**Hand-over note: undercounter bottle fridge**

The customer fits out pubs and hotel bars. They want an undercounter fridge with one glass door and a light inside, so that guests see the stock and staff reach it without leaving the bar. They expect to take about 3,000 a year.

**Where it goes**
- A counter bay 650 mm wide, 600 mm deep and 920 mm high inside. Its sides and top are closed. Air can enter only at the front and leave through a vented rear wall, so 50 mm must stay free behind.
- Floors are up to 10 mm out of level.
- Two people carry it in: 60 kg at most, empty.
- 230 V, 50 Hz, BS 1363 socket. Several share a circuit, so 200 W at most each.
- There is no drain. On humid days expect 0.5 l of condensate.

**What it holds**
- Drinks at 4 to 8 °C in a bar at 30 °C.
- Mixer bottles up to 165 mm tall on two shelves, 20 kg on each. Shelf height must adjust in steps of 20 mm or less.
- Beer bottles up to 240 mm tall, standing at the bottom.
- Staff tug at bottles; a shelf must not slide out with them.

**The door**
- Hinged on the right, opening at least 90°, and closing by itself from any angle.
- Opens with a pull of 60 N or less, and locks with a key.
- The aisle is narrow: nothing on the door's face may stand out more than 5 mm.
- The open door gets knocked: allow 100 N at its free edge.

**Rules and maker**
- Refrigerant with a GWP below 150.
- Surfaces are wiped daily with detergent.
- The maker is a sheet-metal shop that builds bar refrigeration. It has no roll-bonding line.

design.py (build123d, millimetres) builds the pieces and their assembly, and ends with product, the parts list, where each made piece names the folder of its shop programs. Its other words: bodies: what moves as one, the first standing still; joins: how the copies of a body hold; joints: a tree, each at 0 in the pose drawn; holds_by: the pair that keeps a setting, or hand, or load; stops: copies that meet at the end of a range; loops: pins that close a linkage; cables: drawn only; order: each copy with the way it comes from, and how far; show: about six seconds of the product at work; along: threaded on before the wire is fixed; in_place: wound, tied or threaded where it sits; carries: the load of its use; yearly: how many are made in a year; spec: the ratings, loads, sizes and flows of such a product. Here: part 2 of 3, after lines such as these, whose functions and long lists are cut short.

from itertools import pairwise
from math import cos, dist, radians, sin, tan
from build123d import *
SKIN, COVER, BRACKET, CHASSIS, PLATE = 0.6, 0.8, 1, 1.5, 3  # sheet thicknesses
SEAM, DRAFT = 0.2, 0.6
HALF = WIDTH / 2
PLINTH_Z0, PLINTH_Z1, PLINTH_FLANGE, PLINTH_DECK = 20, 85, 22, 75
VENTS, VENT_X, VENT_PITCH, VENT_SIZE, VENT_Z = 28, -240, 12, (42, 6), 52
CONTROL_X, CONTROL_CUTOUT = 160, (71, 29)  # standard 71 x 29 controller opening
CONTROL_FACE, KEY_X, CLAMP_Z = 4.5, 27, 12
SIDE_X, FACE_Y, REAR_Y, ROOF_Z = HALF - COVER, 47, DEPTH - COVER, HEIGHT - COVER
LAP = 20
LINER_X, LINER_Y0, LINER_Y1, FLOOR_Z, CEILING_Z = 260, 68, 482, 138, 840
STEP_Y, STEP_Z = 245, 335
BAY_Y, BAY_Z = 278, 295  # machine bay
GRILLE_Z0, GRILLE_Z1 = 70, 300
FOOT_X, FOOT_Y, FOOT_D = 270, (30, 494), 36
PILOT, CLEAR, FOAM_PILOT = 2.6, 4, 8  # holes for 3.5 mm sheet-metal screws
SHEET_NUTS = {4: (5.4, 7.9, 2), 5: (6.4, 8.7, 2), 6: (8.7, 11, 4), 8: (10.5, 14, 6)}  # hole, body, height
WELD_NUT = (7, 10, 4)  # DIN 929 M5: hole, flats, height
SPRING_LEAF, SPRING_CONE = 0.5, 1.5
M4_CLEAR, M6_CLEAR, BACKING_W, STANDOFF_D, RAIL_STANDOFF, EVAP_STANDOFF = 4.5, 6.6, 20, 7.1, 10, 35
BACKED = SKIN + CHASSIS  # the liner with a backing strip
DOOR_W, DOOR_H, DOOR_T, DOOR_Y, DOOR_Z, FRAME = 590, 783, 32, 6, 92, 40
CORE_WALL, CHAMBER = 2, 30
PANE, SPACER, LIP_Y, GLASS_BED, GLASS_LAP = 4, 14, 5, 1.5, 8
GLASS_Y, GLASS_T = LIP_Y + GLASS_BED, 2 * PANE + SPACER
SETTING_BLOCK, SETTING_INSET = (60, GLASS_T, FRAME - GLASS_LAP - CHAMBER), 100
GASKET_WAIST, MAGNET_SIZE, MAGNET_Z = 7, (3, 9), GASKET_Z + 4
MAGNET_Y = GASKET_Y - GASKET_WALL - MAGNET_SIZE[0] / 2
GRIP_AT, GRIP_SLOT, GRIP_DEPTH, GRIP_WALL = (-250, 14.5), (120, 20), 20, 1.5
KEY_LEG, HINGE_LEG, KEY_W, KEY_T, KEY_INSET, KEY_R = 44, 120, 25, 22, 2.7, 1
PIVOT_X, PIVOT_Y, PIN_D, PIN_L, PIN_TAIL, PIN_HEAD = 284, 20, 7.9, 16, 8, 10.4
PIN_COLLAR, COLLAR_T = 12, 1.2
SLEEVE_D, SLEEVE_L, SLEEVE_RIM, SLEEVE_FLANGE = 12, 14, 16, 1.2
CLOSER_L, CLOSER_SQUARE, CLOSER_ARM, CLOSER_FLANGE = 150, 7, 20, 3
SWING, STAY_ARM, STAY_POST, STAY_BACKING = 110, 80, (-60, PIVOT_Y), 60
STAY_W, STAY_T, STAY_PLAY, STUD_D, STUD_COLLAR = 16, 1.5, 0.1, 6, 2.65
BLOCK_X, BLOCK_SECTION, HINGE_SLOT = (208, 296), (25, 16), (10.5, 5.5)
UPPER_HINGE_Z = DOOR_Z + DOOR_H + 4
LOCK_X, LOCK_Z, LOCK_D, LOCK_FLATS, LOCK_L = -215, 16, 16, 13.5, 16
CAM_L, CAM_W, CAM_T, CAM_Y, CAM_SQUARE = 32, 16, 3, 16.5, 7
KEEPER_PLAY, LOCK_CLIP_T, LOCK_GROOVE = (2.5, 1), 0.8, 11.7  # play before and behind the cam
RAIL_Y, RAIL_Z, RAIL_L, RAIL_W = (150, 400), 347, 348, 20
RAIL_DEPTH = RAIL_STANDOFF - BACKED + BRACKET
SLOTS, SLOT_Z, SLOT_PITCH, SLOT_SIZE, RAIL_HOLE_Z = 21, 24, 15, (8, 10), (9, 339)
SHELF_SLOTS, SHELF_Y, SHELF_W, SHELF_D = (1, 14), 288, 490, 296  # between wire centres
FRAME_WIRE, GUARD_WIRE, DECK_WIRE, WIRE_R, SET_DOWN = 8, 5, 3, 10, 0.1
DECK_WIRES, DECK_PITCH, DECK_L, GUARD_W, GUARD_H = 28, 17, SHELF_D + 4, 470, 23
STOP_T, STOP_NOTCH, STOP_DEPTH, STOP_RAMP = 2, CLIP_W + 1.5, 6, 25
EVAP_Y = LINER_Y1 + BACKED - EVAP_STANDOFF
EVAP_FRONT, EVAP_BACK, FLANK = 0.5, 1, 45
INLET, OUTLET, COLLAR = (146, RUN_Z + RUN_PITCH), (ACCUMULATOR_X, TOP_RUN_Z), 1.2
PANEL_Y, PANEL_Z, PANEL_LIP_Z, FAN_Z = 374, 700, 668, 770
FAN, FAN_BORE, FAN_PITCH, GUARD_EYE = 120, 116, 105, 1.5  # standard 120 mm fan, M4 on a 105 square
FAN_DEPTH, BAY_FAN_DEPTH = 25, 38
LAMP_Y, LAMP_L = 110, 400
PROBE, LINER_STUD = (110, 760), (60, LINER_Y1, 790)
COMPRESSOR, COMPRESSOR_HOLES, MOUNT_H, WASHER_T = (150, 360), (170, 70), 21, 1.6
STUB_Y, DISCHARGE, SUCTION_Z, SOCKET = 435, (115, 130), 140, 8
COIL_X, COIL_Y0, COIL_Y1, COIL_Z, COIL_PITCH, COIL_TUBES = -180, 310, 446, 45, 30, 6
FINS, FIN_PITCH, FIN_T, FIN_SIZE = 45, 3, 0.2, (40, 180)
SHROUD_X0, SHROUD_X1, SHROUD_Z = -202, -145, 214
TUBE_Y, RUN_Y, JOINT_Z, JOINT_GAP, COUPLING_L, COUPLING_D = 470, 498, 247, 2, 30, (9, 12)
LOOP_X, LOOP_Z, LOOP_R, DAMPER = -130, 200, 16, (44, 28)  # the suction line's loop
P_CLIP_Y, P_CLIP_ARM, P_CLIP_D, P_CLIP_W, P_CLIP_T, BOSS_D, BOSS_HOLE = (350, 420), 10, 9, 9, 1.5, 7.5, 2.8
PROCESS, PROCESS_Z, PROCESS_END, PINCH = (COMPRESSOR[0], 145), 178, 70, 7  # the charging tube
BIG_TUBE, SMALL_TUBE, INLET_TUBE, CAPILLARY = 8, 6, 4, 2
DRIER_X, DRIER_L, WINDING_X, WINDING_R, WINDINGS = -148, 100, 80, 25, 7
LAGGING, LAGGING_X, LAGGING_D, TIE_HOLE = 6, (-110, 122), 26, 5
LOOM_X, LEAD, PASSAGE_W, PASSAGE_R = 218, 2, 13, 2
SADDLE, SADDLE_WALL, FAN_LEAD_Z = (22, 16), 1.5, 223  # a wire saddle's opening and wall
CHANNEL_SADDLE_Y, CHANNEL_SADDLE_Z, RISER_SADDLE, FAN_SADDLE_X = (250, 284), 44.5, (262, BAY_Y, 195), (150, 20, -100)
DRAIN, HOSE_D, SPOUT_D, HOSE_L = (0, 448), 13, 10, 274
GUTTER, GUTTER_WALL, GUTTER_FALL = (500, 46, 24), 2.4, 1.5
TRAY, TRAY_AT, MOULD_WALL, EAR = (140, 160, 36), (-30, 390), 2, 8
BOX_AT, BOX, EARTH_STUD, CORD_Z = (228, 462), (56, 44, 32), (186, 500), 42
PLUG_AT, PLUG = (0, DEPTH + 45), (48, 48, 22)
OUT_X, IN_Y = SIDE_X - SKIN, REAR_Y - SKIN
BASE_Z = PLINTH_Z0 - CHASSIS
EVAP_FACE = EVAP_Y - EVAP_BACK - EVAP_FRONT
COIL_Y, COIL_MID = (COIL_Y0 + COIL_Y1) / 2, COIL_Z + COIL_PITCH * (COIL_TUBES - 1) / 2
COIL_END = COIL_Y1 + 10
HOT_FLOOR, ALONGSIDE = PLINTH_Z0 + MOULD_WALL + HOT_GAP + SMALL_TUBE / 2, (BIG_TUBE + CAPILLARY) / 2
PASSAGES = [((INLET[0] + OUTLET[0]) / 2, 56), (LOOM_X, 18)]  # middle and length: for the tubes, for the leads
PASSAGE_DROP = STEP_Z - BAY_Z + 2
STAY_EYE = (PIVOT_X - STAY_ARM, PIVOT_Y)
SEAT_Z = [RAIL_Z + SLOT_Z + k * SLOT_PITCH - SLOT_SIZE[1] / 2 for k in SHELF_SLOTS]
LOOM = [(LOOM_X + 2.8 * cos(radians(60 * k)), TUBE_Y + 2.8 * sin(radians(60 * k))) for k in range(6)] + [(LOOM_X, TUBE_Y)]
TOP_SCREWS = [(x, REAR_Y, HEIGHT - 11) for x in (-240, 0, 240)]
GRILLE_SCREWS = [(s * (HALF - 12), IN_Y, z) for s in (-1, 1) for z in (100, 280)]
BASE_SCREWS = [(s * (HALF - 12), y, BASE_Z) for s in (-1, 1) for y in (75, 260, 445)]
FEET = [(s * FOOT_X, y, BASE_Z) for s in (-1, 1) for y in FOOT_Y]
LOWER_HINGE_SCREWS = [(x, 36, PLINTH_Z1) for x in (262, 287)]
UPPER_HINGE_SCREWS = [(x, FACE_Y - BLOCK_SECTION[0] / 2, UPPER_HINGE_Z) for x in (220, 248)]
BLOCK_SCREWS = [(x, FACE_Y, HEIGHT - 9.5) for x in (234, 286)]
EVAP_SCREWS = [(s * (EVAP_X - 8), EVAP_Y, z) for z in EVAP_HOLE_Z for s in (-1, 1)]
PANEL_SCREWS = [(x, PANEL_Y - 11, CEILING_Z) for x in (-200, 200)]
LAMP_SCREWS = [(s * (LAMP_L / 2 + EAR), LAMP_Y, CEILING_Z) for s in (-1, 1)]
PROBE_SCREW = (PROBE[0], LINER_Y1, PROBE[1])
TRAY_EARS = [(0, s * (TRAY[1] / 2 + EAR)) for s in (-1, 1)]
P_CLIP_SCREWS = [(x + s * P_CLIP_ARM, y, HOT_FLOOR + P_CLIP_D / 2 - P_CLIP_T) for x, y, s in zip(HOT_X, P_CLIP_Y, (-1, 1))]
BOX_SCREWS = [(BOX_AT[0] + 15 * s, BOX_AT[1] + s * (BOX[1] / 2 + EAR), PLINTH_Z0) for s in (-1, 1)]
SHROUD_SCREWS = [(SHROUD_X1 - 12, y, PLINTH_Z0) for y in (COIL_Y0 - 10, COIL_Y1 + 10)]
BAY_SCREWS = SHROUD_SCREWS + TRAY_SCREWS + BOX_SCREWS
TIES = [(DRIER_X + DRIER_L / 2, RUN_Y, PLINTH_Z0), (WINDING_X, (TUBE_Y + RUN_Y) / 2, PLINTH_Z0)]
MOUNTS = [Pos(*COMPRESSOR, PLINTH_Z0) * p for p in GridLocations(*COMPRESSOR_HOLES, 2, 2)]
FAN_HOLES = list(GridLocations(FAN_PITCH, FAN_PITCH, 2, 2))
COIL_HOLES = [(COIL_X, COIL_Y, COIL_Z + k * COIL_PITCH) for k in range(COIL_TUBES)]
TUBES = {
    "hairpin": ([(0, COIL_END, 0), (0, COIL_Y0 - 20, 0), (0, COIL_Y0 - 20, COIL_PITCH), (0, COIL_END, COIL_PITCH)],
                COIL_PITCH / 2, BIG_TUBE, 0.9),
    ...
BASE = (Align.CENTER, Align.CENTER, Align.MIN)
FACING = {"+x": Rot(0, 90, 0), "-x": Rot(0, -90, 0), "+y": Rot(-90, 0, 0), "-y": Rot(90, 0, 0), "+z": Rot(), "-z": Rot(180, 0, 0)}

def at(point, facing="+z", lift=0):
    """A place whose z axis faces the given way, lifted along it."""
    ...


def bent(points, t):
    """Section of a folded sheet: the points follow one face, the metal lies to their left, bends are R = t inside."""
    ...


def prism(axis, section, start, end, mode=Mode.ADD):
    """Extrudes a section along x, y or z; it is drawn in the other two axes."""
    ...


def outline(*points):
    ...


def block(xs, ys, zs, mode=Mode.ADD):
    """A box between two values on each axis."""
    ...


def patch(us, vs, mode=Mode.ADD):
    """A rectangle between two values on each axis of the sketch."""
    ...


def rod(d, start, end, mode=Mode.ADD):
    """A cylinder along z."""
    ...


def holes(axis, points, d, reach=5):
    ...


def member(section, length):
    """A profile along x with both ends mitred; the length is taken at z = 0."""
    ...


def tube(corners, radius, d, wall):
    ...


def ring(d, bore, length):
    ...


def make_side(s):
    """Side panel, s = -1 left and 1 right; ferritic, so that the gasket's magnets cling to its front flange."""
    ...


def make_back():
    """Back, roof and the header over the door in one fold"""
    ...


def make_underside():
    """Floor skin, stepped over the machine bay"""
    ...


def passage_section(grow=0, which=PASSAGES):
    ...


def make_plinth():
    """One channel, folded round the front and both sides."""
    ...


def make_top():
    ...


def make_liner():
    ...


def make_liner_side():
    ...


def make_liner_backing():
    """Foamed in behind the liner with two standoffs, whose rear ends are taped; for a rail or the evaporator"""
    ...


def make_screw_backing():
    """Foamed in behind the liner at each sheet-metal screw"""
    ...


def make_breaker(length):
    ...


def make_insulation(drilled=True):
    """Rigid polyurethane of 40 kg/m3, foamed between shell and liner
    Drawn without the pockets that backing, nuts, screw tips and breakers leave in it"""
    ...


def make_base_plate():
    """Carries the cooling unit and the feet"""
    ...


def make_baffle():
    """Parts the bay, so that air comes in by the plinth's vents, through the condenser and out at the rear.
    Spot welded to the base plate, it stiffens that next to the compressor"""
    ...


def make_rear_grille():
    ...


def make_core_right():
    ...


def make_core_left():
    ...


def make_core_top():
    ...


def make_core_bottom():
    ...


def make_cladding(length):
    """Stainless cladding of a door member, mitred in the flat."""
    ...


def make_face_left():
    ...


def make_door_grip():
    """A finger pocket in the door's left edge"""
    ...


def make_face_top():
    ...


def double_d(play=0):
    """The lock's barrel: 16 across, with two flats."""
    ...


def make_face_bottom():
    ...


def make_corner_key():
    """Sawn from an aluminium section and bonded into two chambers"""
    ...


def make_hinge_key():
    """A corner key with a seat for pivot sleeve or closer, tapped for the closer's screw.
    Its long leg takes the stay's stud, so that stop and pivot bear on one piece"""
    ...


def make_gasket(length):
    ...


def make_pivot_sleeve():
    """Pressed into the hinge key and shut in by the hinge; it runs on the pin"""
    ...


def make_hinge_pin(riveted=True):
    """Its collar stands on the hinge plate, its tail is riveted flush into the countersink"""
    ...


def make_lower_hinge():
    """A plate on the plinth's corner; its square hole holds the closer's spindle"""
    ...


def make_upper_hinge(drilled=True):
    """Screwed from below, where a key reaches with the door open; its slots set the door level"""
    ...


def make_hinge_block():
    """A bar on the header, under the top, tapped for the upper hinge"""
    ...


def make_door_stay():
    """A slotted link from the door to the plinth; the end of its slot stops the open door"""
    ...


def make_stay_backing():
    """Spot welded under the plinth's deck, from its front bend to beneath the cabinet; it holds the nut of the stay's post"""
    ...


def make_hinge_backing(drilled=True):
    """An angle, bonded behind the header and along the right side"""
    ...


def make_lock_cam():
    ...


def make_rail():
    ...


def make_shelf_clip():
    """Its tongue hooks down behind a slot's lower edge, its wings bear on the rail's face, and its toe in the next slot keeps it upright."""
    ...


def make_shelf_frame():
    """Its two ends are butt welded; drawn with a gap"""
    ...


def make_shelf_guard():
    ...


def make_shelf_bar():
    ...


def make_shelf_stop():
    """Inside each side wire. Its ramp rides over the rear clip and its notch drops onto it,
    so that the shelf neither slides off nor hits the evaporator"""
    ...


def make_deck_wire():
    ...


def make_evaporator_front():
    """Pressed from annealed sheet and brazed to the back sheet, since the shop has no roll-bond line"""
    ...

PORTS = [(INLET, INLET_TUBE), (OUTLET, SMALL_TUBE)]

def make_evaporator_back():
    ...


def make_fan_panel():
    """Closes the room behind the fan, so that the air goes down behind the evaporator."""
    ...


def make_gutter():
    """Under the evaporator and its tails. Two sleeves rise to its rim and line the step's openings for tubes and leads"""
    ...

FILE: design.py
def make_drip_tray():
    """Open, with draft on each side of its wall and two screw ears; two blind bosses hold the hot discharge tube off its floor"""
    length, width, height = TRAY
    with BuildPart() as tray:
        with BuildSketch():
            RectangleRounded(length, width, 6)
            with Locations(*[(x, y - y / abs(y) * EAR / 2) for x, y in TRAY_EARS]):
                SlotOverall(3 * EAR - 2, 2 * EAR - 2, rotation=90)
        extrude(amount=MOULD_WALL)
        with BuildSketch(Plane.XY.offset(MOULD_WALL)):
            RectangleRounded(length, width, 6)
        extrude(amount=height - MOULD_WALL, taper=DRAFT)
        with BuildSketch(Plane.XY.offset(MOULD_WALL)):
            RectangleRounded(length - 2 * MOULD_WALL - 0.4, width - 2 * MOULD_WALL - 0.4, 4)
        extrude(amount=height, taper=-DRAFT, mode=Mode.SUBTRACT)
        fillet(tray.faces(Select.LAST).filter_by(Plane.XY).sort_by(Axis.Z)[0].edges(), MOULD_WALL / 2)
        holes("z", TRAY_EARS, M4_CLEAR)
        for x, y, z in P_CLIP_SCREWS:
            top, rise = Plane((x - TRAY_AT[0], y - TRAY_AT[1], z - PLINTH_Z0)), z - PLINTH_Z0 - MOULD_WALL
            with BuildSketch(top):
                Circle(BOSS_D / 2)
                Circle(BOSS_HOLE / 2, mode=Mode.SUBTRACT)
            extrude(amount=-rise, taper=-DRAFT)
    return tray.part


def make_drain_hose():
    return ring(HOSE_D, SPOUT_D, HOSE_L)


# Condenser and tubes

def make_shroud():
    """End plates, lid and fan wall of the condenser"""
    t, z0 = BRACKET, PLINTH_Z0
    with BuildPart() as shroud:
        plan = [(SHROUD_X0, COIL_Y0), (SHROUD_X1, COIL_Y0), (SHROUD_X1, COIL_Y1), (SHROUD_X0, COIL_Y1)]
        prism("z", bent(plan, t), z0 + 2 * t, SHROUD_Z - 2 * t)
        prism("y", bent([(SHROUD_X1, SHROUD_Z - 9), (SHROUD_X1, SHROUD_Z), (SHROUD_X0, SHROUD_Z)], t), COIL_Y0 + 2 * t, COIL_Y1 - 2 * t)
        for foot in ([(COIL_Y0 - 18, z0), (COIL_Y0 + t, z0), (COIL_Y0 + t, z0 + 9)], [(COIL_Y1 - t, z0 + 9), (COIL_Y1 - t, z0), (COIL_Y1 + 18, z0)]):
            prism("x", bent(foot, t), SHROUD_X0, SHROUD_X1 - 4)
        holes("y", COIL_HOLES, BIG_TUBE, COIL_Y1 - COIL_Y0)
        holes("x", [(SHROUD_X1, COIL_Y, COIL_MID)], FAN_BORE)
        holes("x", [(at((SHROUD_X1, COIL_Y, COIL_MID), "+x") * p).position for p in FAN_HOLES], SHEET_NUTS[4][0])
        holes("z", SHROUD_SCREWS, M4_CLEAR)
    return shroud.part


def make_fin_pack():
    """Collared fins; the hairpins are expanded into them
    Each row of collars is drawn as one tube"""
    with BuildPart() as fins:
        with Locations(*[(0, 0, k * FIN_PITCH) for k in range(FINS)]):
            Box(*FIN_SIZE, FIN_T, align=BASE)
        with GridLocations(0, COIL_PITCH, 1, COIL_TUBES):
            Cylinder(BIG_TUBE / 2 + FIN_T, (FINS - 1) * FIN_PITCH + FIN_T, align=BASE)
            Hole(BIG_TUBE / 2, FINS * FIN_PITCH)
    return fins.part


def make_tube(name):
    return tube(*TUBES[name])


def make_process_tube():
    """The circuit is evacuated and charged through it; then its end is pinched shut and brazed"""
    corners, radius, d, wall = TUBES["process"]
    neck = Plane((PROCESS_END + 2 * PINCH, RUN_Y, PROCESS_Z), x_dir=(0, 1, 0), z_dir=(-1, 0, 0))
    flat = (0.75 * d, 1.2 * wall)
    with BuildPart() as line:
        add(tube([*corners[:-1], neck.origin], radius, d, wall))
        for inset, mode in ((0, Mode.ADD), (wall, Mode.SUBTRACT)):
            with BuildSketch(neck):
                Circle(d / 2 - inset)
            with BuildSketch(neck.offset(PINCH)):
                Ellipse(*[half - inset for half in flat])
            loft(mode=mode)
        with BuildSketch(neck.offset(PINCH)):
            Ellipse(*flat)
        extrude(amount=PINCH)
    return line.part


def make_capillary():
    """The seven turns are drawn as one solid ring"""
    corners, _, d, wall = TUBES["capillary"]
    span = RUN_Y - TUBE_Y
    with BuildPart() as capillary:
        add(make_tube("capillary"))
        with Locations(at((DRIER_X + DRIER_L - SOCKET, RUN_Y, COIL_Z), "+x")):
            add(ring(d, d - 2 * wall, WINDING_X - DRIER_X - DRIER_L + SOCKET))
        with Locations(at((WINDING_X, RUN_Y, COIL_Z + WINDING_R), "-y", -d / 2)):
            add(ring(2 * WINDING_R + d, 2 * WINDING_R - d, span + d))
    return capillary.part


def make_suction_sleeve():
    return ring(BIG_TUBE + CAPILLARY + 2 * LAGGING, BIG_TUBE + CAPILLARY, LAGGING_X[1] - LAGGING_X[0])


# Bought parts

def make_screw(d, length, head, height, key=0):
    """With a cross recess, or a socket for a hexagon key."""
    with BuildPart() as screw:
        rod(head, 0, height)
        fillet(screw.edges().sort_by(Axis.Z)[-1], 0.6 if height == d else 0.6 * height)
        rod(d, -length, 0)
        with BuildSketch(Plane.XY.offset(height)):
            if key:
                RegularPolygon(key / 2, 6, major_radius=False)
            else:
                Rectangle(0.9 * d, d / 4)
                Rectangle(d / 4, 0.9 * d)
        extrude(amount=-height / 2, mode=Mode.SUBTRACT)
    return screw.part


def make_countersunk_screw():
    with BuildPart() as screw:
        rod(4, -16, 0)
        with Locations(FACING["-z"]):
            Cone(4.48, 2, 2.48, align=BASE)
        with BuildSketch():
            RegularPolygon(2.5 / 2, 6, major_radius=False)
        extrude(amount=-1.8, mode=Mode.SUBTRACT)
    return screw.part


def make_sheet_nut(d):
    """A clinch nut or a weld nut, its shank in the sheet's hole."""
    hole, body, height = SHEET_NUTS[d]
    with BuildPart() as nut:
        rod(body, 0, height)
        rod(hole, -0.9, 0)
        Hole(d / 2)
    return nut.part


def make_spring_nut():
    """Slid over the edge of a flange; the screw runs in the cone of its inner leaf."""
    t, edge = SPRING_LEAF, SIDE_X - LAP - GRILLE_SCREWS[-1][0]
    with BuildPart() as nut:
        block((edge - t, 6), (-5.5, 5.5), (-SKIN - t, t))
        block((edge, 6), (-5.5, 5.5), (-SKIN, 0), Mode.SUBTRACT)
        with Locations(at((0, 0, -SKIN - t), "-z")):
            Cone(3.5, 2.4, SPRING_CONE, align=BASE)
        Hole(3.5 / 2)
        rod(5, 0, t, Mode.SUBTRACT)
    return nut.part


def make_nut(d, flats, height):
    with BuildPart() as nut:
        with BuildSketch():
            RegularPolygon(flats / 2, 6, major_radius=False)
            Circle(d / 2, mode=Mode.SUBTRACT)
        extrude(amount=height)
    return nut.part


def make_weld_nut():
    """Its pilot centres it in the plinth's hole; its three projections are drawn melted down"""
    hole, flats, height = WELD_NUT
    with BuildPart() as nut:
        add(make_nut(5, flats, height))
        rod(hole - 0.1, -0.7, 0)
        Hole(5 / 2)
    return nut.part


def make_weld_stud():
    with BuildPart() as stud:
        rod(5.5, -0.8, 0)
        rod(4, 0, 9.2)
    return stud.part


def make_foot():
    with BuildPart() as foot:
        rod(FOOT_D, -BASE_Z, 0)
        fillet(foot.edges().sort_by(Axis.Z)[0], 3)
        rod(8, 0, 25)
    return foot.part


def make_glass(inset, z0, thickness):
    """A pane of the sealed unit, or with an inset its spacer or a bed of adhesive."""
    size = [side - 2 * (FRAME - GLASS_LAP) for side in (DOOR_W, DOOR_H)]
    with BuildPart() as glass:
        with BuildSketch(Plane.XY.offset(z0)):
            Rectangle(*size)
            if inset:
                offset(amount=-inset, kind=Kind.INTERSECTION, mode=Mode.SUBTRACT)
        extrude(amount=thickness)
    return glass.part


def make_magnet(length):
    """Mitred with its gasket."""
    with BuildSketch() as section:
        with Locations((MAGNET_Y, MAGNET_Z)):
            Rectangle(*MAGNET_SIZE)
    return member(section.sketch, length)


def make_closer_body():
    """Spring cartridge of the lower pivot, with a thrust bearing; its flange is screwed to the door"""
    with BuildPart() as body:
        with BuildSketch():
            SlotCenterPoint((-CLOSER_ARM / 2, 0), (0, 0), SLEEVE_D + 3)
        extrude(amount=-CLOSER_FLANGE)
        rod(SLEEVE_D - 0.1, 0, CLOSER_L)
        rod(8.1, -CLOSER_FLANGE, CLOSER_L / 2, Mode.SUBTRACT)
        with Locations(at((-CLOSER_ARM, 0, -CLOSER_FLANGE), "-z")):
            CounterSinkHole(M4_CLEAR / 2, 4.48, counter_sink_angle=90)
    return body.part

def make_closer_spindle():
    """Its collar stands on the lower hinge, its square holds the spring's fixed end"""
    seat = PLINTH_Z1 + PLATE - DOOR_Z
    with BuildPart() as spindle:
        rod(8, seat, CLOSER_L / 2 - 1)
        rod(PIN_COLLAR, seat, -CLOSER_FLANGE)
        block(*[(-CLOSER_SQUARE / 2, CLOSER_SQUARE / 2)] * 2, (seat - PLATE + SEAM, seat))
    return spindle.part


STUD_GROOVE = STUD_COLLAR + STAY_T + 2 * STAY_PLAY


def make_stay_stud():
    """A thread, a hexagon collar and a journal with a groove for an E-clip"""
    with BuildPart() as stud:
        with BuildSketch():
            RegularPolygon(13 / 2, 6, major_radius=False)
        extrude(amount=STUD_COLLAR)
        rod(STUD_D, -12, STUD_GROOVE)
        rod(5, 0, STUD_GROOVE + 0.75)
        rod(STUD_D, STUD_GROOVE + 0.75, STUD_GROOVE + 2)
    return stud.part


def make_lock_barrel():
    with BuildPart() as barrel:
        rod(20, -2.5, 0)
        chamfer(barrel.edges().sort_by(Axis.Z)[0], 1.2)
        prism("z", double_d(), 0, LOCK_L)
        Hole(5.1)
        for s in (-1, 1):  # grooves for the spring clip
            block((s * LOCK_GROOVE / 2, s * LOCK_D), (-LOCK_D, LOCK_D), (SKIN + CORE_WALL - 0.2, SKIN + CORE_WALL + LOCK_CLIP_T - 0.2), Mode.SUBTRACT)
        rod(13.2, -2.5, -1, Mode.SUBTRACT)
    return barrel.part


def make_lock_plug():
    groove = CAM_Y + CAM_T
    with BuildPart() as plug:
        rod(13, -2.5, -1)
        rod(10, -1, CAM_Y)
        block(*[(-CAM_SQUARE / 2, CAM_SQUARE / 2)] * 2, (CAM_Y, groove))
        rod(5, groove, groove + 0.75)
        rod(6.8, groove + 0.75, groove + 2.5)
        block((-0.8, 0.8), (-3.5, 3.5), (-2.5, 12), Mode.SUBTRACT)
    return plug.part


def make_lock_clip():
    """A bowed fork, pushed up through the cam's slot into the barrel's grooves; drawn flat, 0.2 into the wall that it presses"""
    with BuildPart() as clip:
        with BuildSketch():
            patch((-11, 11), (-10, 12))
            patch((-LOCK_GROOVE / 2, LOCK_GROOVE / 2), (-10, LOCK_D / 2 + 0.2), Mode.SUBTRACT)
            fillet(vertices(), 1.5)
        extrude(amount=LOCK_CLIP_T)
    return clip.part


def make_e_clip():
    """DIN 6799, for a groove of 5."""
    with BuildPart() as clip:
        add(ring(11, 5, 0.7))
        block((0, 11), (-2.1, 2.1), (0, 0.7), Mode.SUBTRACT)
    return clip.part


def make_fan_frame(depth):
    with BuildPart() as frame:
        with BuildSketch():
            RectangleRounded(FAN, FAN, 5)
            Circle(FAN_BORE / 2, mode=Mode.SUBTRACT)
            with Locations(*FAN_HOLES):
                Circle(4.5 / 2, mode=Mode.SUBTRACT)
        extrude(amount=depth)
        with BuildSketch(Plane.XY.offset(depth)):
            Circle(21)
            Rectangle(FAN - 2, 5)
            Rectangle(5, FAN - 2)
        extrude(amount=-3)
        rod(30, 5, depth)
    return frame.part


def make_fan_rotor(depth):
    """Its blades are drawn flat"""
    with BuildPart() as rotor:
        with PolarLocations(37, 7):
            with Locations(Pos(0, 0, depth / 2 - 1) * Rot(depth + 5, 0, 0)):
                Box(42, 32, 1.2)
        rod(FAN_BORE - 3, 1, depth - 4, Mode.INTERSECT)
        rod(42, 1, depth - 4)
        rod(30.2, 4.9, depth, Mode.SUBTRACT)
    return rotor.part


def make_fan_guard():
    """Seven wire rings on four legs with eyes, and two upright spokes."""
    with BuildPart() as guard:
        with Locations((0, 0, GUARD_EYE + 0.3)):
            for k in range(7):
                Torus(15 + 6.5 * k, 0.75)
        for count, angle, inner, outer in ((4, 45, 14, FAN_PITCH / 2 ** 0.5 - 3), (2, 90, 20.5, 55)):
            with PolarLocations(inner, count, angle):
                with Locations(at((0, 0, 0.75), "+x")):
                    Cylinder(0.7, outer - inner, align=BASE)
        with Locations(*FAN_HOLES):
            Cylinder(4, GUARD_EYE, align=BASE)
            Hole(2.25)
    return guard.part


def make_compressor():
    """Hermetic shell with its foot plate, terminal cover and three sockets: discharge, suction and process."""
    x0, y0 = COMPRESSOR
    with BuildPart() as compressor:
        rod(140, 14, 175)
        fillet(compressor.edges().sort_by(Axis.Z)[-1], 45)
        fillet(compressor.edges().sort_by(Axis.Z)[0], 20)
        rod(146, 98, 104)
        with BuildSketch(Plane.XY.offset(12)):
            RectangleRounded(COMPRESSOR_HOLES[0] + 26, COMPRESSOR_HOLES[1] + 26, 13)
            with GridLocations(*COMPRESSOR_HOLES, 2, 2):
                Circle(8, mode=Mode.SUBTRACT)
        extrude(amount=3)
        block((60, 105), (-20, 20), (45, 95))
        for x, z, d in ((*DISCHARGE, SMALL_TUBE), (OUTLET[0], SUCTION_Z, BIG_TUBE), (*PROCESS, SMALL_TUBE)):
            with Locations(at((x - x0, STUB_Y - y0, z - PLINTH_Z0), "-y")):
                Cylinder(d / 2 + 1, 40, align=BASE)
                Hole(d / 2 + 0.05, SOCKET)
                Hole(d / 2 - 1, 30)
    return compressor.part


def make_grommet():
    with BuildPart() as grommet:
        rod(22, 0, 12)
        rod(16, 12, 15)
        rod(19, 15, MOUNT_H - 1)
        Hole(4.5)
    return grommet.part


def make_drier():
    with BuildPart() as drier:
        with BuildSketch(Plane.XZ):
            end, inlet, outlet = DRIER_L, SMALL_TUBE / 2 + 0.05, CAPILLARY / 2 + 0.05
            Polygon((inlet, 0), (4, 0), (4, 10), (9, 20), (9, end - 20), (2, end - 10), (2, end), (outlet, end),
                    (outlet, end - 10), (8.2, end - 21), (8.2, 21), (inlet, 10), align=None)
        revolve(axis=Axis.Z)
    return drier.part


def make_controller():
    """Digital thermostat; z points into the plinth. Its two face screws turn clamps out of pockets and draw them against the sheet;
    slackened, they turn them back, and it comes out at the front on its leads."""
    w, h = (side - 0.4 for side in CONTROL_CUTOUT)
    with BuildPart() as controller:
        with BuildSketch():
            RectangleRounded(84, 38, 5)
        extrude(amount=-CONTROL_FACE - 1)
        fillet(controller.edges().group_by(Axis.Z)[0], 1.5)
        with BuildSketch(Plane.XY.offset(-CONTROL_FACE)):
            RectangleRounded(77, 31, 2)
        extrude(amount=-1, mode=Mode.SUBTRACT)
        block((-w / 2, w / 2), (-h / 2, h / 2), (0, 62))
        block((-17, 17), (-8, 8), (-CONTROL_FACE, 0.4 - CONTROL_FACE), Mode.SUBTRACT)  # display window
        for s in (-1, 1):  # the near wall of each pocket stops its clamp upright as the screw is tightened
            block((-s * 2.4, s * 10), (s * (CLAMP_Z - 2.4), s * h), (1, 8), Mode.SUBTRACT)
            holes("z", [(0, s * CLAMP_Z, 0)], 2.7)
    return controller.part


def make_controller_clamp():
    """"""
    with BuildPart() as clamp:
        with BuildSketch():
            SlotCenterPoint((0, 3), (0, 0), 4.4)
        extrude(amount=3)
        Hole(2.5 / 2)
    return clamp.part


def make_controller_key():
    with BuildPart() as key:
        with BuildSketch():
            RectangleRounded(11, 20, 2)
        extrude(amount=1.5)
        chamfer(key.edges().group_by(Axis.Z)[-1], 0.7)
        block((-6, 6), (-0.5, 0.5), (0.5, 1.5), Mode.SUBTRACT)  # parts its upper and lower half
    return key.part


def make_eared_box(size, ears):
    """The outside of a lamp or a junction box, with two screw ears"""
    with BuildPart() as unit:
        Box(*size, align=BASE)
        fillet(unit.edges().group_by(Axis.Z)[-1], 4)
        with Locations(*ears):
            Box(2 * EAR + 2, 2 * EAR + 2, 2, align=BASE)
        holes("z", ears, M4_CLEAR)
    return unit.part


def make_lug(length, d):
    """A ring terminal, or a probe in an eyelet."""
    with BuildPart() as lug:
        rod(9, 0, 0.8)
        block((0, 9), (-2, 2), (0, 0.8))
        with Locations(at((7, 0, d / 2 + 0.2), "+x")):
            Cylinder(d / 2, length, align=BASE)
        Hole(2.15)
    return lug.part


def make_passage_seal(passage, lines):
    """Putty, kneaded round each tube or lead in a sleeve of the gutter, and heaped so that water runs off"""
    with BuildPart() as seal:
        extrude(passage_section(which=[passage]), amount=GUTTER[2], taper=-DRAFT)
        with BuildSketch(Plane.XY.offset(GUTTER[2])):
            add(passage_section(GUTTER_WALL / 2, [passage]))
        extrude(amount=2, taper=45)
        for x, y, d in lines:
            holes("z", [(x, y, 0)], d + 0.05, 2 * GUTTER[2])
    return seal.part


def make_ledge_seal():
    """A bead of silicone between the cabinet's foot and the plinth's ledge, which keeps spills off the controller"""
    half = SIDE_X - LAP
    with BuildPart() as bead:
        prism("x", outline((-3, 0), (6, 0), (6, SKIN), (2 * SKIN, SKIN), (0.3, 1.5 * SKIN), (0, 3 * SKIN), (0, 3)), -half, half)
    return bead.part


def make_coupling(lower, upper, d):
    """Joins copper to aluminium without heat: two rings are pressed over its ends, on sealant"""
    end = COUPLING_L / 2
    with BuildPart() as coupling:
        rod(d - 2, -end, end)
        for s, tube_d in ((-1, lower), (1, upper)):
            rod(d, *sorted((s * (end - 9), s * end)))
            rod(tube_d + 0.04, *sorted((s * JOINT_GAP, s * end)), Mode.SUBTRACT)
        rod(min(lower, upper) - 0.5, -end, end, Mode.SUBTRACT)
    return coupling.part


def make_joint_lagging():
    """Foam tape, wound round both cold lines from the suction sleeve on, and packed into the gutter's sleeve up to the putty"""
    lines = [([(LAGGING_X[1], TUBE_Y, LOOP_Z + rise), (x, TUBE_Y, LOOP_Z + rise), (x, TUBE_Y, STEP_Z - PASSAGE_DROP)], LOOP_R + rise)
             for x, rise in ((INLET[0], ALONGSIDE), (OUTLET[0], 0))]
    with BuildPart() as lagging:
        extrude(Pos(0, 0, STEP_Z) * passage_section(which=PASSAGES[:1]), amount=-PASSAGE_DROP, taper=-DRAFT)
        for corners, radius in lines:
            add(tube(corners, radius, LAGGING_D, 0))
        for (corners, radius), d in zip(lines, (CAPILLARY + SEAM, BIG_TUBE)):
            add(tube([*corners[:2], (*corners[1][:2], JOINT_Z)], radius, d, 0), mode=Mode.SUBTRACT)
        for ((x, _), tail), coupling in zip(PORTS, COUPLING_D):
            with Locations((x, TUBE_Y, JOINT_Z)):
                Cylinder(coupling / 2, COUPLING_L, mode=Mode.SUBTRACT)
                Cylinder(tail / 2, STEP_Z - JOINT_Z, align=BASE, mode=Mode.SUBTRACT)
    return lagging.part


def make_loop_damper():
    """A slit rubber weight that clips over tube and capillary between the loop's two end bends."""
    d, length = DAMPER
    with BuildPart() as damper:
        with BuildSketch():
            Circle(d / 2)
            Circle(BIG_TUBE / 2 - SEAM, mode=Mode.SUBTRACT)
            patch((-d, 0), (-CAPILLARY / 2, CAPILLARY / 2), Mode.SUBTRACT)
        extrude(amount=length / 2, both=True)
    return damper.part


def make_tray_clip():
    """A P-clip, opened round the hot-gas loop and screwed shut on a boss of the tray
    Its two ears are drawn as one"""
    with BuildPart() as clip:
        with BuildSketch(Plane.XZ):
            patch((-P_CLIP_W / 2, P_CLIP_ARM), (0, P_CLIP_T))
            with Locations((P_CLIP_ARM, P_CLIP_T - P_CLIP_D / 2)):
                Circle(P_CLIP_D / 2)
                Circle(SMALL_TUBE / 2, mode=Mode.SUBTRACT)
        extrude(amount=P_CLIP_W / 2, both=True)
        Hole(CLEAR / 2)
    return clip.part


def make_tie(held):
    """A cable tie on a push-in post, drawn tight round the given section"""
    z, band = COIL_Z - PLINTH_Z0, offset(held, 1)
    with BuildPart() as tie:
        rod(14, 0, 1.5)
        rod(4, 0, z)
        rod(TIE_HOLE - 0.2, -CHASSIS, 0)
        with Locations(at((0, 0, -CHASSIS), "-z")):
            Cone(TIE_HOLE / 2 + 0.5, 2, 3, align=BASE)
        prism("x", Pos(0, z) * band, -2.4, 2.4)
        prism("x", Pos(0, z) * held, -2.4, 2.4, Mode.SUBTRACT)
    return tie.part


def make_wire_saddle():
    """Leads are pushed in through the slit of its bow"""
    (width, height), t = SADDLE, SADDLE_WALL
    with BuildPart() as saddle:
        Box(width + 2 * t, 20, t, align=BASE)
        with BuildSketch(Plane.XZ), Locations((0, t + height / 2)):
            RectangleRounded(width + 2 * t, height + 2 * t, 2 * t)
            RectangleRounded(width, height, t, mode=Mode.SUBTRACT)
        extrude(amount=2.5, both=True)
        block((-0.25, 0.25), (-5, 5), (height, height + 2 * t), Mode.SUBTRACT)
    return saddle.part


def make_cord_grip():
    with BuildPart() as grip:
        rod(18, 0, 3)
        rod(15, -10, 0)
        with Locations(at((0, 0, -CHASSIS), "-z")):
            Cone(8, 7.5, 4, align=BASE)
        Hole(3.5)
    return grip.part


def make_mains_plug():
    """BS 1363: live and neutral pins 22.2 apart, the earth pin 22.2 beyond them."""
    with BuildPart() as plug:
        Box(*PLUG, align=BASE)
        fillet(plug.edges().filter_by(Axis.Z), 10)
        with Locations(*[(9, s * 11.1, PLUG[2]) for s in (-1, 1)]):
            Box(4, 6.35, 17.7, align=BASE)
        with Locations((9 - 22.2, 0, PLUG[2])):
            Box(8, 4, 22.7, align=BASE)
    return plug.part


def frame_places(half_width, y, z0, z1):
    """Bottom, top, left and right member of a mitred frame."""
    middle = (z0 + z1) / 2
    return [Pos(0, y, z0), Pos(0, y, z1) * Rot(0, 180, 0), Pos(-half_width, y, middle) * Rot(0, 90, 0), Pos(half_width, y, middle) * Rot(0, -90, 0)]


if __name__ == "__main__":
    door = frame_places(DOOR_W / 2, DOOR_Y, DOOR_Z, DOOR_Z + DOOR_H)
    opening = frame_places(LINER_X, FACE_Y, FLOOR_Z, CEILING_Z)
    key_x, key_z = DOOR_W / 2 - KEY_INSET, (DOOR_Z + KEY_INSET, DOOR_Z + DOOR_H - KEY_INSET)
    glazing = at((0, DOOR_Y + GLASS_Y, DOOR_Z + DOOR_H / 2), "+y")
    lock = at((LOCK_X, DOOR_Y, DOOR_Z + LOCK_Z), "+y")
    control = at((CONTROL_X, 0, VENT_Z), "+y")
    evaporator = at((0, EVAP_Y - EVAP_BACK, 0), "-y")
    fan, bay_fan = at((0, PANEL_Y + SKIN, FAN_Z), "+y"), at((SHROUD_X1, COIL_Y, COIL_MID), "+x")
    guard = at((0, PANEL_Y, FAN_Z), "-y")
    walls = [(s, y, Rot(0, 0, 90 + 90 * s)) for s in (-1, 1) for y in RAIL_Y]
    rails = [Pos(s * LINER_X, y, RAIL_Z) * turn for s, y, turn in walls]
    shelves = [Pos(0, SHELF_Y, z + BRACKET + FRAME_WIRE / 2) for z in SEAT_Z]
    deck = [at(((k - (DECK_WIRES - 1) / 2) * DECK_PITCH, -DECK_L / 2, (FRAME_WIRE + DECK_WIRE) / 2 - SET_DOWN), "+y") for k in range(DECK_WIRES)]
    stops = [Pos(s * ((SHELF_W - FRAME_WIRE - STOP_T) / 2 + SET_DOWN), RAIL_Y[1] - SHELF_Y, 0) for s in (-1, 1)]
    backings = [*[p * Plane.YZ.location * Pos(0, RAIL_HOLE_Z[0], -BACKED) for p in rails],
                *[at((x, LINER_Y1 + BACKED, z), "-y") for x, _, z in EVAP_SCREWS[:2]]]
    pads = [at(PROBE_SCREW, "+y", SKIN), *[at(p, "+z", SKIN) for p in PANEL_SCREWS + LAMP_SCREWS]]
    settings = [p * at((s * (length / 2 - SETTING_INSET), GLASS_Y + GLASS_T / 2, CHAMBER))
                for p, length in zip(door, (DOOR_W, DOOR_W, DOOR_H, DOOR_H)) for s in (-1, 1)]
    pivot, studs = Pos(PIVOT_X, PIVOT_Y, DOOR_Z), [at((*STAY_POST, PLINTH_Z1)), at((*STAY_EYE, DOOR_Z), "-z") * Rot(0, 0, 180)]
    clamps = [control * Rot(0, 0, turn) * Pos(0, CLAMP_Z, 0) for turn in (180, 0)]
    bay_screws = [at(p, "+z", BRACKET if p in SHROUD_SCREWS else MOULD_WALL) for p in BAY_SCREWS]
    earth_studs = [Pos(*EARTH_STUD, PLINTH_Z0), at(LINER_STUD, "-y", 0.8)]
    saddles = [*[at((HALF - CHASSIS, y, CHANNEL_SADDLE_Z), "-x") for y in CHANNEL_SADDLE_Y], at(RISER_SADDLE, "+y"),
               *[at((x, BAY_Y, FAN_LEAD_Z), "+y") * Rot(0, 0, 90) for x in FAN_SADDLE_X]]
    sheet_screws = [
        at(PROBE_SCREW, "-y", 0.8),
        *[at(p, "-z", SKIN) for p in PANEL_SCREWS],
        *[at(p, "+y", COVER) for p in TOP_SCREWS],
        *[at(p, "+y", SPRING_LEAF + SKIN) for p in GRILLE_SCREWS]]

    liner_side, rail, clip, corner_key, hinge_key = make_liner_side(), make_rail(), make_shelf_clip(), make_corner_key(), make_hinge_key()
    breaker_rail, breaker_stile = make_breaker(2 * LINER_X), make_breaker(CEILING_Z - FLOOR_Z)
    gasket_rail, gasket_stile = make_gasket(DOOR_W), make_gasket(DOOR_H)
    short_magnet, long_magnet, pane = make_magnet(DOOR_W), make_magnet(DOOR_H), make_glass(0, 0, PANE)
    hairpin, return_bend, stay_stud, e_clip = make_tube("hairpin"), make_tube("return bend"), make_stay_stud(), make_e_clip()
    liner_backing, screw_backing, control_clamp = make_liner_backing(), make_screw_backing(), make_controller_clamp()
    glass_bed, setting_block = make_glass(GLASS_LAP - SKIN, 0, GLASS_BED), Box(*SETTING_BLOCK, align=BASE)
    shelf_frame, shelf_guard, shelf_bar, deck_wire = make_shelf_frame(), make_shelf_guard(), make_shelf_bar(), make_deck_wire()
    shelf_stop, foot, grommet, control_key, control_screw = make_shelf_stop(), make_foot(), make_grommet(), make_controller_key(), make_screw(2.5, 10, 5, 2.1)
    mount_sleeve, mount_washer = ring(9, 6.4, MOUNT_H), ring(18, 6.4, WASHER_T)

    rail_standoff, evaporator_standoff = (ring(STANDOFF_D, 4, length) for length in (RAIL_STANDOFF, EVAP_STANDOFF))
    nuts, spring_nut, weld_nut = {d: make_sheet_nut(d) for d in SHEET_NUTS}, make_spring_nut(), make_weld_nut()
    sheet_screw, ear_screw = (make_screw(3.5, length, 6.6, 2.9) for length in (6.5, 9.5))
    bay_screw, liner_screw, block_screw = make_screw(4, 6, 8, 3.1), make_screw(4, 8, 8, 3.1), make_screw(5, 35, 8.5, 5, 4)
    base_screw, hinge_screw, mount_screw = make_screw(4.2, 13, 8, 3.5), make_screw(5, 12, 9.5, 2.75, 3), make_screw(6, 30, 10, 6, 5)
    guard_screw, fan_screw, guard_nut, earth_nut = make_screw(4, 35, 8, 3.1), make_screw(4, 45, 8, 3.1), make_nut(4, 7, 5), make_nut(4, 7, 3.2)
    lock_washer, mount_lock, terminal, tray_clip = ring(8, 4.3, 0.5), ring(11, 6.4, 0.7), make_lug(8, 4), make_tray_clip()
    wire_saddle = make_wire_saddle()

    assembly = Compound(children=[
        Pos() * make_underside(),  # Underside-1
        Pos() * make_side(-1),  # Left side-1
        Pos() * make_side(1),  # Right side-1
        Pos() * make_back(),  # Back-1
        Pos() * make_hinge_backing(),  # Hinge backing-1
        Pos() * make_plinth(),  # Plinth-1
        Pos(0, FACE_Y, PLINTH_Z1) * make_ledge_seal(),  # Ledge seal-1
        Pos() * make_top(),  # Top-1
        Pos() * make_liner(),  # Liner-1
        *[Pos(x, 0, 0) * liner_side for x in (-LINER_X - SKIN, LINER_X)],  # Liner side
        *[p * liner_backing for p in backings],  # Liner backing
        *[p * screw_backing for p in pads],  # Screw backing
        *[p * breaker_rail for p in opening[:2]],  # Breaker rail
        *[p * breaker_stile for p in opening[2:]],  # Breaker stile
        Pos() * make_insulation(),  # Insulation-1
        *[at(p, "+y") * Rot(0, 0, 180 * (p[0] < 0)) * spring_nut for p in GRILLE_SCREWS],  # Spring nut
        at((0, IN_Y, (GRILLE_Z0 + GRILLE_Z1) / 2), "+y", SPRING_LEAF) * make_rear_grille(),  # Rear grille-1
        Pos() * make_base_plate(),  # Base plate-1
        *[at(p, "+z", CHASSIS) * nuts[8] for p in FEET],  # Foot nut
        *[at(p) * foot for p in FEET],  # Foot
        *[at(p, "-z") * base_screw for p in BASE_SCREWS],  # Base screw
        *[p * sheet_screw for p in sheet_screws],  # Sheet screw
        *[at(p, "-z", MOULD_WALL) * ear_screw for p in LAMP_SCREWS],  # Ear screw
        *[at(p, "-z", CHASSIS) * nuts[4] for p in BAY_SCREWS],  # Bay nut
        *[p * bay_screw for p in bay_screws],  # Bay screw

        *[m * at((0, 0, -CHASSIS), "-z") * nuts[6] for m in MOUNTS],  # Mount nut
        *[m * grommet for m in MOUNTS],  # Mount grommet
        *[m * mount_sleeve for m in MOUNTS],  # Mount sleeve
        *[m * Pos(0, 0, MOUNT_H) * mount_washer for m in MOUNTS],  # Mount washer
        *[m * Pos(0, 0, MOUNT_H + WASHER_T) * mount_lock for m in MOUNTS],  # Mount lock washer
        *[m * Pos(0, 0, MOUNT_H + WASHER_T + 0.7) * mount_screw for m in MOUNTS],  # Mount screw
        Pos(*COMPRESSOR, PLINTH_Z0) * make_compressor(),  # Compressor-1
        Pos() * make_shroud(),  # Shroud-1
        Pos() * make_baffle(),  # Baffle-1
        at((COIL_X, COIL_Y0 + 2, COIL_MID), "+y") * make_fin_pack(),  # Fin pack-1
        *[Pos(x, 0, z) * hairpin for x, _, z in COIL_HOLES[::2]],  # Hairpin
        *[Pos(x, COIL_END - SOCKET, z) * return_bend for x, _, z in COIL_HOLES[1:-1:2]],  # Return bend
        *[bay_fan * p * at((0, 0, -BRACKET), "-z") * nuts[4] for p in FAN_HOLES],  # Fan nut
        bay_fan * make_fan_frame(BAY_FAN_DEPTH),  # Condenser fan-1
        bay_fan * make_fan_rotor(BAY_FAN_DEPTH),  # Condenser fan rotor-1
        *[bay_fan * p * Pos(0, 0, BAY_FAN_DEPTH) * lock_washer for p in FAN_HOLES],  # Lock washer
        *[bay_fan * p * Pos(0, 0, BAY_FAN_DEPTH + 0.5) * fan_screw for p in FAN_HOLES],  # Fan screw
        Pos() * make_tube("discharge"),  # Discharge tube-1
        Pos() * make_tube("liquid"),  # Liquid tube-1
        at((DRIER_X, RUN_Y, COIL_Z), "+x") * make_drier(),  # Drier-1
        Pos() * make_capillary(),  # Capillary-1
        Pos() * make_tube("suction"),  # Suction tube-1
        Pos() * make_process_tube(),  # Process tube-1
        at((LAGGING_X[0], TUBE_Y, LOOP_Z + CAPILLARY / 2), "+x") * make_suction_sleeve(),  # Suction sleeve-1
        Pos(INLET[0], TUBE_Y, JOINT_Z) * make_coupling(CAPILLARY, INLET_TUBE, COUPLING_D[0]),  # Inlet coupling-1
        Pos(OUTLET[0], TUBE_Y, JOINT_Z) * make_coupling(BIG_TUBE, SMALL_TUBE, COUPLING_D[1]),  # Outlet coupling-1
        Pos() * make_joint_lagging(),  # Joint lagging-1
        Pos(LOOP_X, TUBE_Y, (SUCTION_Z + LOOP_Z) / 2) * make_loop_damper(),  # Loop damper-1
        Pos(*TIES[0]) * make_tie(Circle(9)),  # Drier tie-1
        Pos(*TIES[1]) * make_tie(Rectangle(RUN_Y - TUBE_Y + CAPILLARY, CAPILLARY + SEAM)),  # Winding tie-1
        Pos(0, 0, STEP_Z) * make_passage_seal(PASSAGES[0], [(x, TUBE_Y, d) for (x, _), d in PORTS]),  # Passage seal-1
        Pos(0, 0, STEP_Z) * make_passage_seal(PASSAGES[1], [(x, y, LEAD) for x, y in LOOM]),  # Lead seal-1
        Pos(*TRAY_AT, PLINTH_Z0) * make_drip_tray(),  # Drip tray-1
        *[at(p) * Rot(0, 0, 180 * k) * tray_clip for k, p in enumerate(P_CLIP_SCREWS)],  # Tray clip
        *[at(p, "+z", P_CLIP_T) * ear_screw for p in P_CLIP_SCREWS],  # Clip screw
        Pos(0, 0, STEP_Z) * make_gutter(),  # Gutter-1
        at((*DRAIN, STEP_Z), "-z") * make_drain_hose(),  # Drain hose-1

        Pos(*BOX_AT, PLINTH_Z0) * make_eared_box(BOX, [(x - BOX_AT[0], y - BOX_AT[1]) for x, y, _ in BOX_SCREWS]),  # Junction box-1
        at((BOX_AT[0], IN_Y, CORD_Z), "+y") * make_cord_grip(),  # Cord grip-1
        *[p * wire_saddle for p in saddles],  # Wire saddle
        Pos(*EARTH_STUD, BASE_Z) * ring(4, 0, 12),  # Earth stud-1
        earth_studs[1] * make_weld_stud(),  # Liner stud-1
        *[p * terminal for p in earth_studs],  # Earth terminal
        *[p * Pos(0, 0, 0.8) * lock_washer for p in earth_studs],  # Lock washer
        *[p * Pos(0, 0, 1.3) * earth_nut for p in earth_studs],  # Earth nut
        Pos(*PLUG_AT, 0) * make_mains_plug(),  # Mains plug-1
        control * make_controller(),  # Controller-1
        *[control * at((s * KEY_X, 0, -CONTROL_FACE), "-z") * control_key for s in (-1, 1)],  # Controller key
        *[p * Pos(0, 0, CHASSIS) * control_clamp for p in clamps],  # Controller clamp
        *[p * at((0, 0, -CONTROL_FACE), "-z") * control_screw for p in clamps],  # Controller screw
        at(PROBE_SCREW, "-y") * Rot(0, 0, -90) * make_lug(25, 6),  # Probe-1
        at((0, LAMP_Y, CEILING_Z), "-z") * make_eared_box((LAMP_L, 24, 14), [(x, 0) for x, _, _ in LAMP_SCREWS]),  # LED lamp-1

        evaporator * make_evaporator_front(),  # Evaporator front-1
        evaporator * make_evaporator_back(),  # Evaporator back-1
        Pos(INLET[0], 0, 0) * make_tube("inlet tail"),  # Inlet tail-1
        Pos(OUTLET[0], 0, 0) * make_tube("outlet tail"),  # Outlet tail-1
        *[at(p, "-y", -EVAP_STANDOFF) * evaporator_standoff for p in EVAP_SCREWS],  # Evaporator standoff
        *[at(p, "-y", EVAP_Y - EVAP_FACE + SKIN * (p[2] > PANEL_LIP_Z)) * liner_screw for p in EVAP_SCREWS],  # Evaporator screw
        Pos() * make_fan_panel(),  # Fan panel-1
        fan * make_fan_frame(FAN_DEPTH),  # Inside fan-1
        fan * make_fan_rotor(FAN_DEPTH),  # Inside fan rotor-1
        guard * make_fan_guard(),  # Fan guard-1
        *[guard * p * Pos(0, 0, GUARD_EYE) * guard_screw for p in FAN_HOLES],  # Guard screw
        *[fan * p * Pos(0, 0, FAN_DEPTH) * guard_nut for p in FAN_HOLES],  # Guard nut

        *[p * rail for p in rails],  # Rail
        *[p * at((-BACKED, 0, z), "+x") * rail_standoff for p in rails for z in RAIL_HOLE_Z],  # Rail standoff
        *[p * at((RAIL_DEPTH, 0, z), "+x") * liner_screw for p in rails for z in RAIL_HOLE_Z],  # Rail screw
        *[p * Pos(RAIL_DEPTH, 0, z - RAIL_Z) * clip for z in SEAT_Z for p in rails],  # Shelf clip
        *[p * shelf_frame for p in shelves],  # Shelf frame
        *[p * Pos(0, (FRAME_WIRE + GUARD_WIRE - SHELF_D) / 2, 0) * shelf_guard for p in shelves],  # Shelf guard
        *[p * at(((FRAME_WIRE - SHELF_W) / 2, 0, 0), "+x") * shelf_bar for p in shelves],  # Shelf bar
        *[p * q * deck_wire for p in shelves for q in deck],  # Deck wire
        *[p * q * shelf_stop for p in shelves for q in stops],  # Shelf stop

        Pos(PIVOT_X, PIVOT_Y, PLINTH_Z1) * make_lower_hinge(),  # Lower hinge-1
        Pos(PIVOT_X, PIVOT_Y, UPPER_HINGE_Z) * make_upper_hinge(),  # Upper hinge-1
        Pos() * make_hinge_block(),  # Hinge block-1
        at((PIVOT_X, PIVOT_Y, UPPER_HINGE_Z), "-z") * make_hinge_pin(),  # Hinge pin-1
        *[at(p, "-z", CHASSIS) * weld_nut for p in LOWER_HINGE_SCREWS],  # Hinge weld nut
        *[at(p, "+y", SKIN + PLATE) * nuts[5] for p in BLOCK_SCREWS],  # Hinge nut
        *[at(p, "+z", PLATE) * hinge_screw for p in LOWER_HINGE_SCREWS],  # Hinge screw
        *[at(p, "-z") * hinge_screw for p in UPPER_HINGE_SCREWS],  # Hinge screw
        *[at(p, "-y", BLOCK_SECTION[0]) * block_screw for p in BLOCK_SCREWS],  # Block screw
        pivot * make_closer_body(),  # Closer body-1
        pivot * make_closer_spindle(),  # Closer spindle-1
        pivot * at((-CLOSER_ARM, 0, -CLOSER_FLANGE), "-z") * make_countersunk_screw(),  # Closer screw-1
        Pos(*STAY_EYE, PLINTH_Z1 + STUD_COLLAR + STAY_PLAY) * make_door_stay(),  # Door stay-1
        Pos(*STAY_POST, PLINTH_Z1 - CHASSIS - PLATE) * make_stay_backing(),  # Stay backing-1
        at((*STAY_POST, PLINTH_Z1), "-z", CHASSIS + PLATE) * nuts[6],  # Stay nut-1
        *[p * stay_stud for p in studs],  # Stay stud
        *[p * Pos(0, 0, STUD_GROOVE) * Rot(0, 0, 90) * e_clip for p in studs],  # Stay clip

        door[0] * make_core_bottom(),  # Bottom core-1
        door[1] * make_core_top(),  # Top core-1
        door[2] * make_core_left(),  # Left core-1
        door[3] * make_core_right(),  # Right core-1
        door[0] * make_face_bottom(),  # Bottom face-1
        door[1] * make_face_top(),  # Top face-1
        door[2] * make_face_left(),  # Left face-1
        door[3] * make_cladding(DOOR_H),  # Right face-1

        door[2] * Pos(*GRIP_AT, 0) * make_door_grip(),  # Door grip-1
        *[Pos(-key_x, PIVOT_Y, z) * Rot(180 * k, 0, 0) * corner_key for k, z in enumerate(key_z)],  # Corner key
        *[Pos(key_x, PIVOT_Y, z) * Rot(180 * k, 0, 180) * hinge_key for k, z in enumerate(key_z)],  # Hinge key
        *[glazing * Pos(0, 0, z) * pane for z in (0, PANE + SPACER)],  # Glass pane
        glazing * make_glass(GLASS_LAP + 1, PANE, SPACER),  # Glass spacer-1
        *[glazing * Pos(0, 0, z) * glass_bed for z in (-GLASS_BED, GLASS_T)],  # Glass bed
        *[p * setting_block for p in settings],  # Setting block
        *[p * gasket_rail for p in door[:2]],  # Gasket rail
        *[p * gasket_stile for p in door[2:]],  # Gasket stile
        *[p * short_magnet for p in door[:2]],  # Rail magnet
        *[p * long_magnet for p in door[2:]],  # Stile magnet
        at((PIVOT_X, PIVOT_Y, DOOR_Z + DOOR_H), "-z") * make_pivot_sleeve(),  # Pivot sleeve-1
        lock * make_lock_barrel(),  # Lock barrel-1
        lock * Pos(0, 0, SKIN + CORE_WALL - 0.2) * make_lock_clip(),  # Lock clip-1
        lock * make_lock_plug(),  # Lock plug-1
        lock * Pos(0, 0, CAM_Y) * make_lock_cam(),  # Lock cam-1
        lock * Pos(0, 0, CAM_Y + CAM_T) * Rot(0, 0, -90) * e_clip,  # Cam clip-1
    ])


def copies(name, first, last=None):
    """Names of the copies 1 to first, or first to last."""
    return [f"{name}-{k}" for k in (range(1, first + 1) if last is None else range(first, last + 1))]


def made(name, material, finish, **more):
    return {name: {"folder": name.lower().replace(" ", "_"), "material": material, "finish": finish, **more}}


def bought(name, sold_as, finish=None, material=None, **more):
    return {name: {"bought": sold_as, **({"finish": finish, "material": material} if finish else {}), **more}}


def thread(d, pitch, start, end, male=False):
    return {"male": male, "d": d, "pitch": pitch, "from": [0, 0, start], "to": [0, 0, end]}


def put(names, *moves):
    """An assembly step: the copies, and their way out from their place."""
    step = {"put": [names] if isinstance(names, str) else names}
    if len(moves) == 1:
        return {**step, "from": list(Vector(moves[0]).normalized()), "travel": Vector(moves[0]).length}
    return {**step, "path": moves} if moves else step


def group(name, steps, *moves):
    return [{"group": name, "steps": steps}, put("@" + name, *moves)]


def lead(colour, *corners, d=LEAD):
    """A wire that runs straight from corner to corner."""
    through = []
    for k, (a, b) in enumerate(pairwise(map(Vector, corners))):
        way, ease = (b - a).normalized(), min(6, (b - a).length / 3)
        through += [["cabinet", list(a + way * ease * (k > 0)), list(way)], ["cabinet", list(b - way * ease * (k < len(corners) - 2)), list(way)]]
    return {"d": d, "finish": colour + " plastic", "through": through}
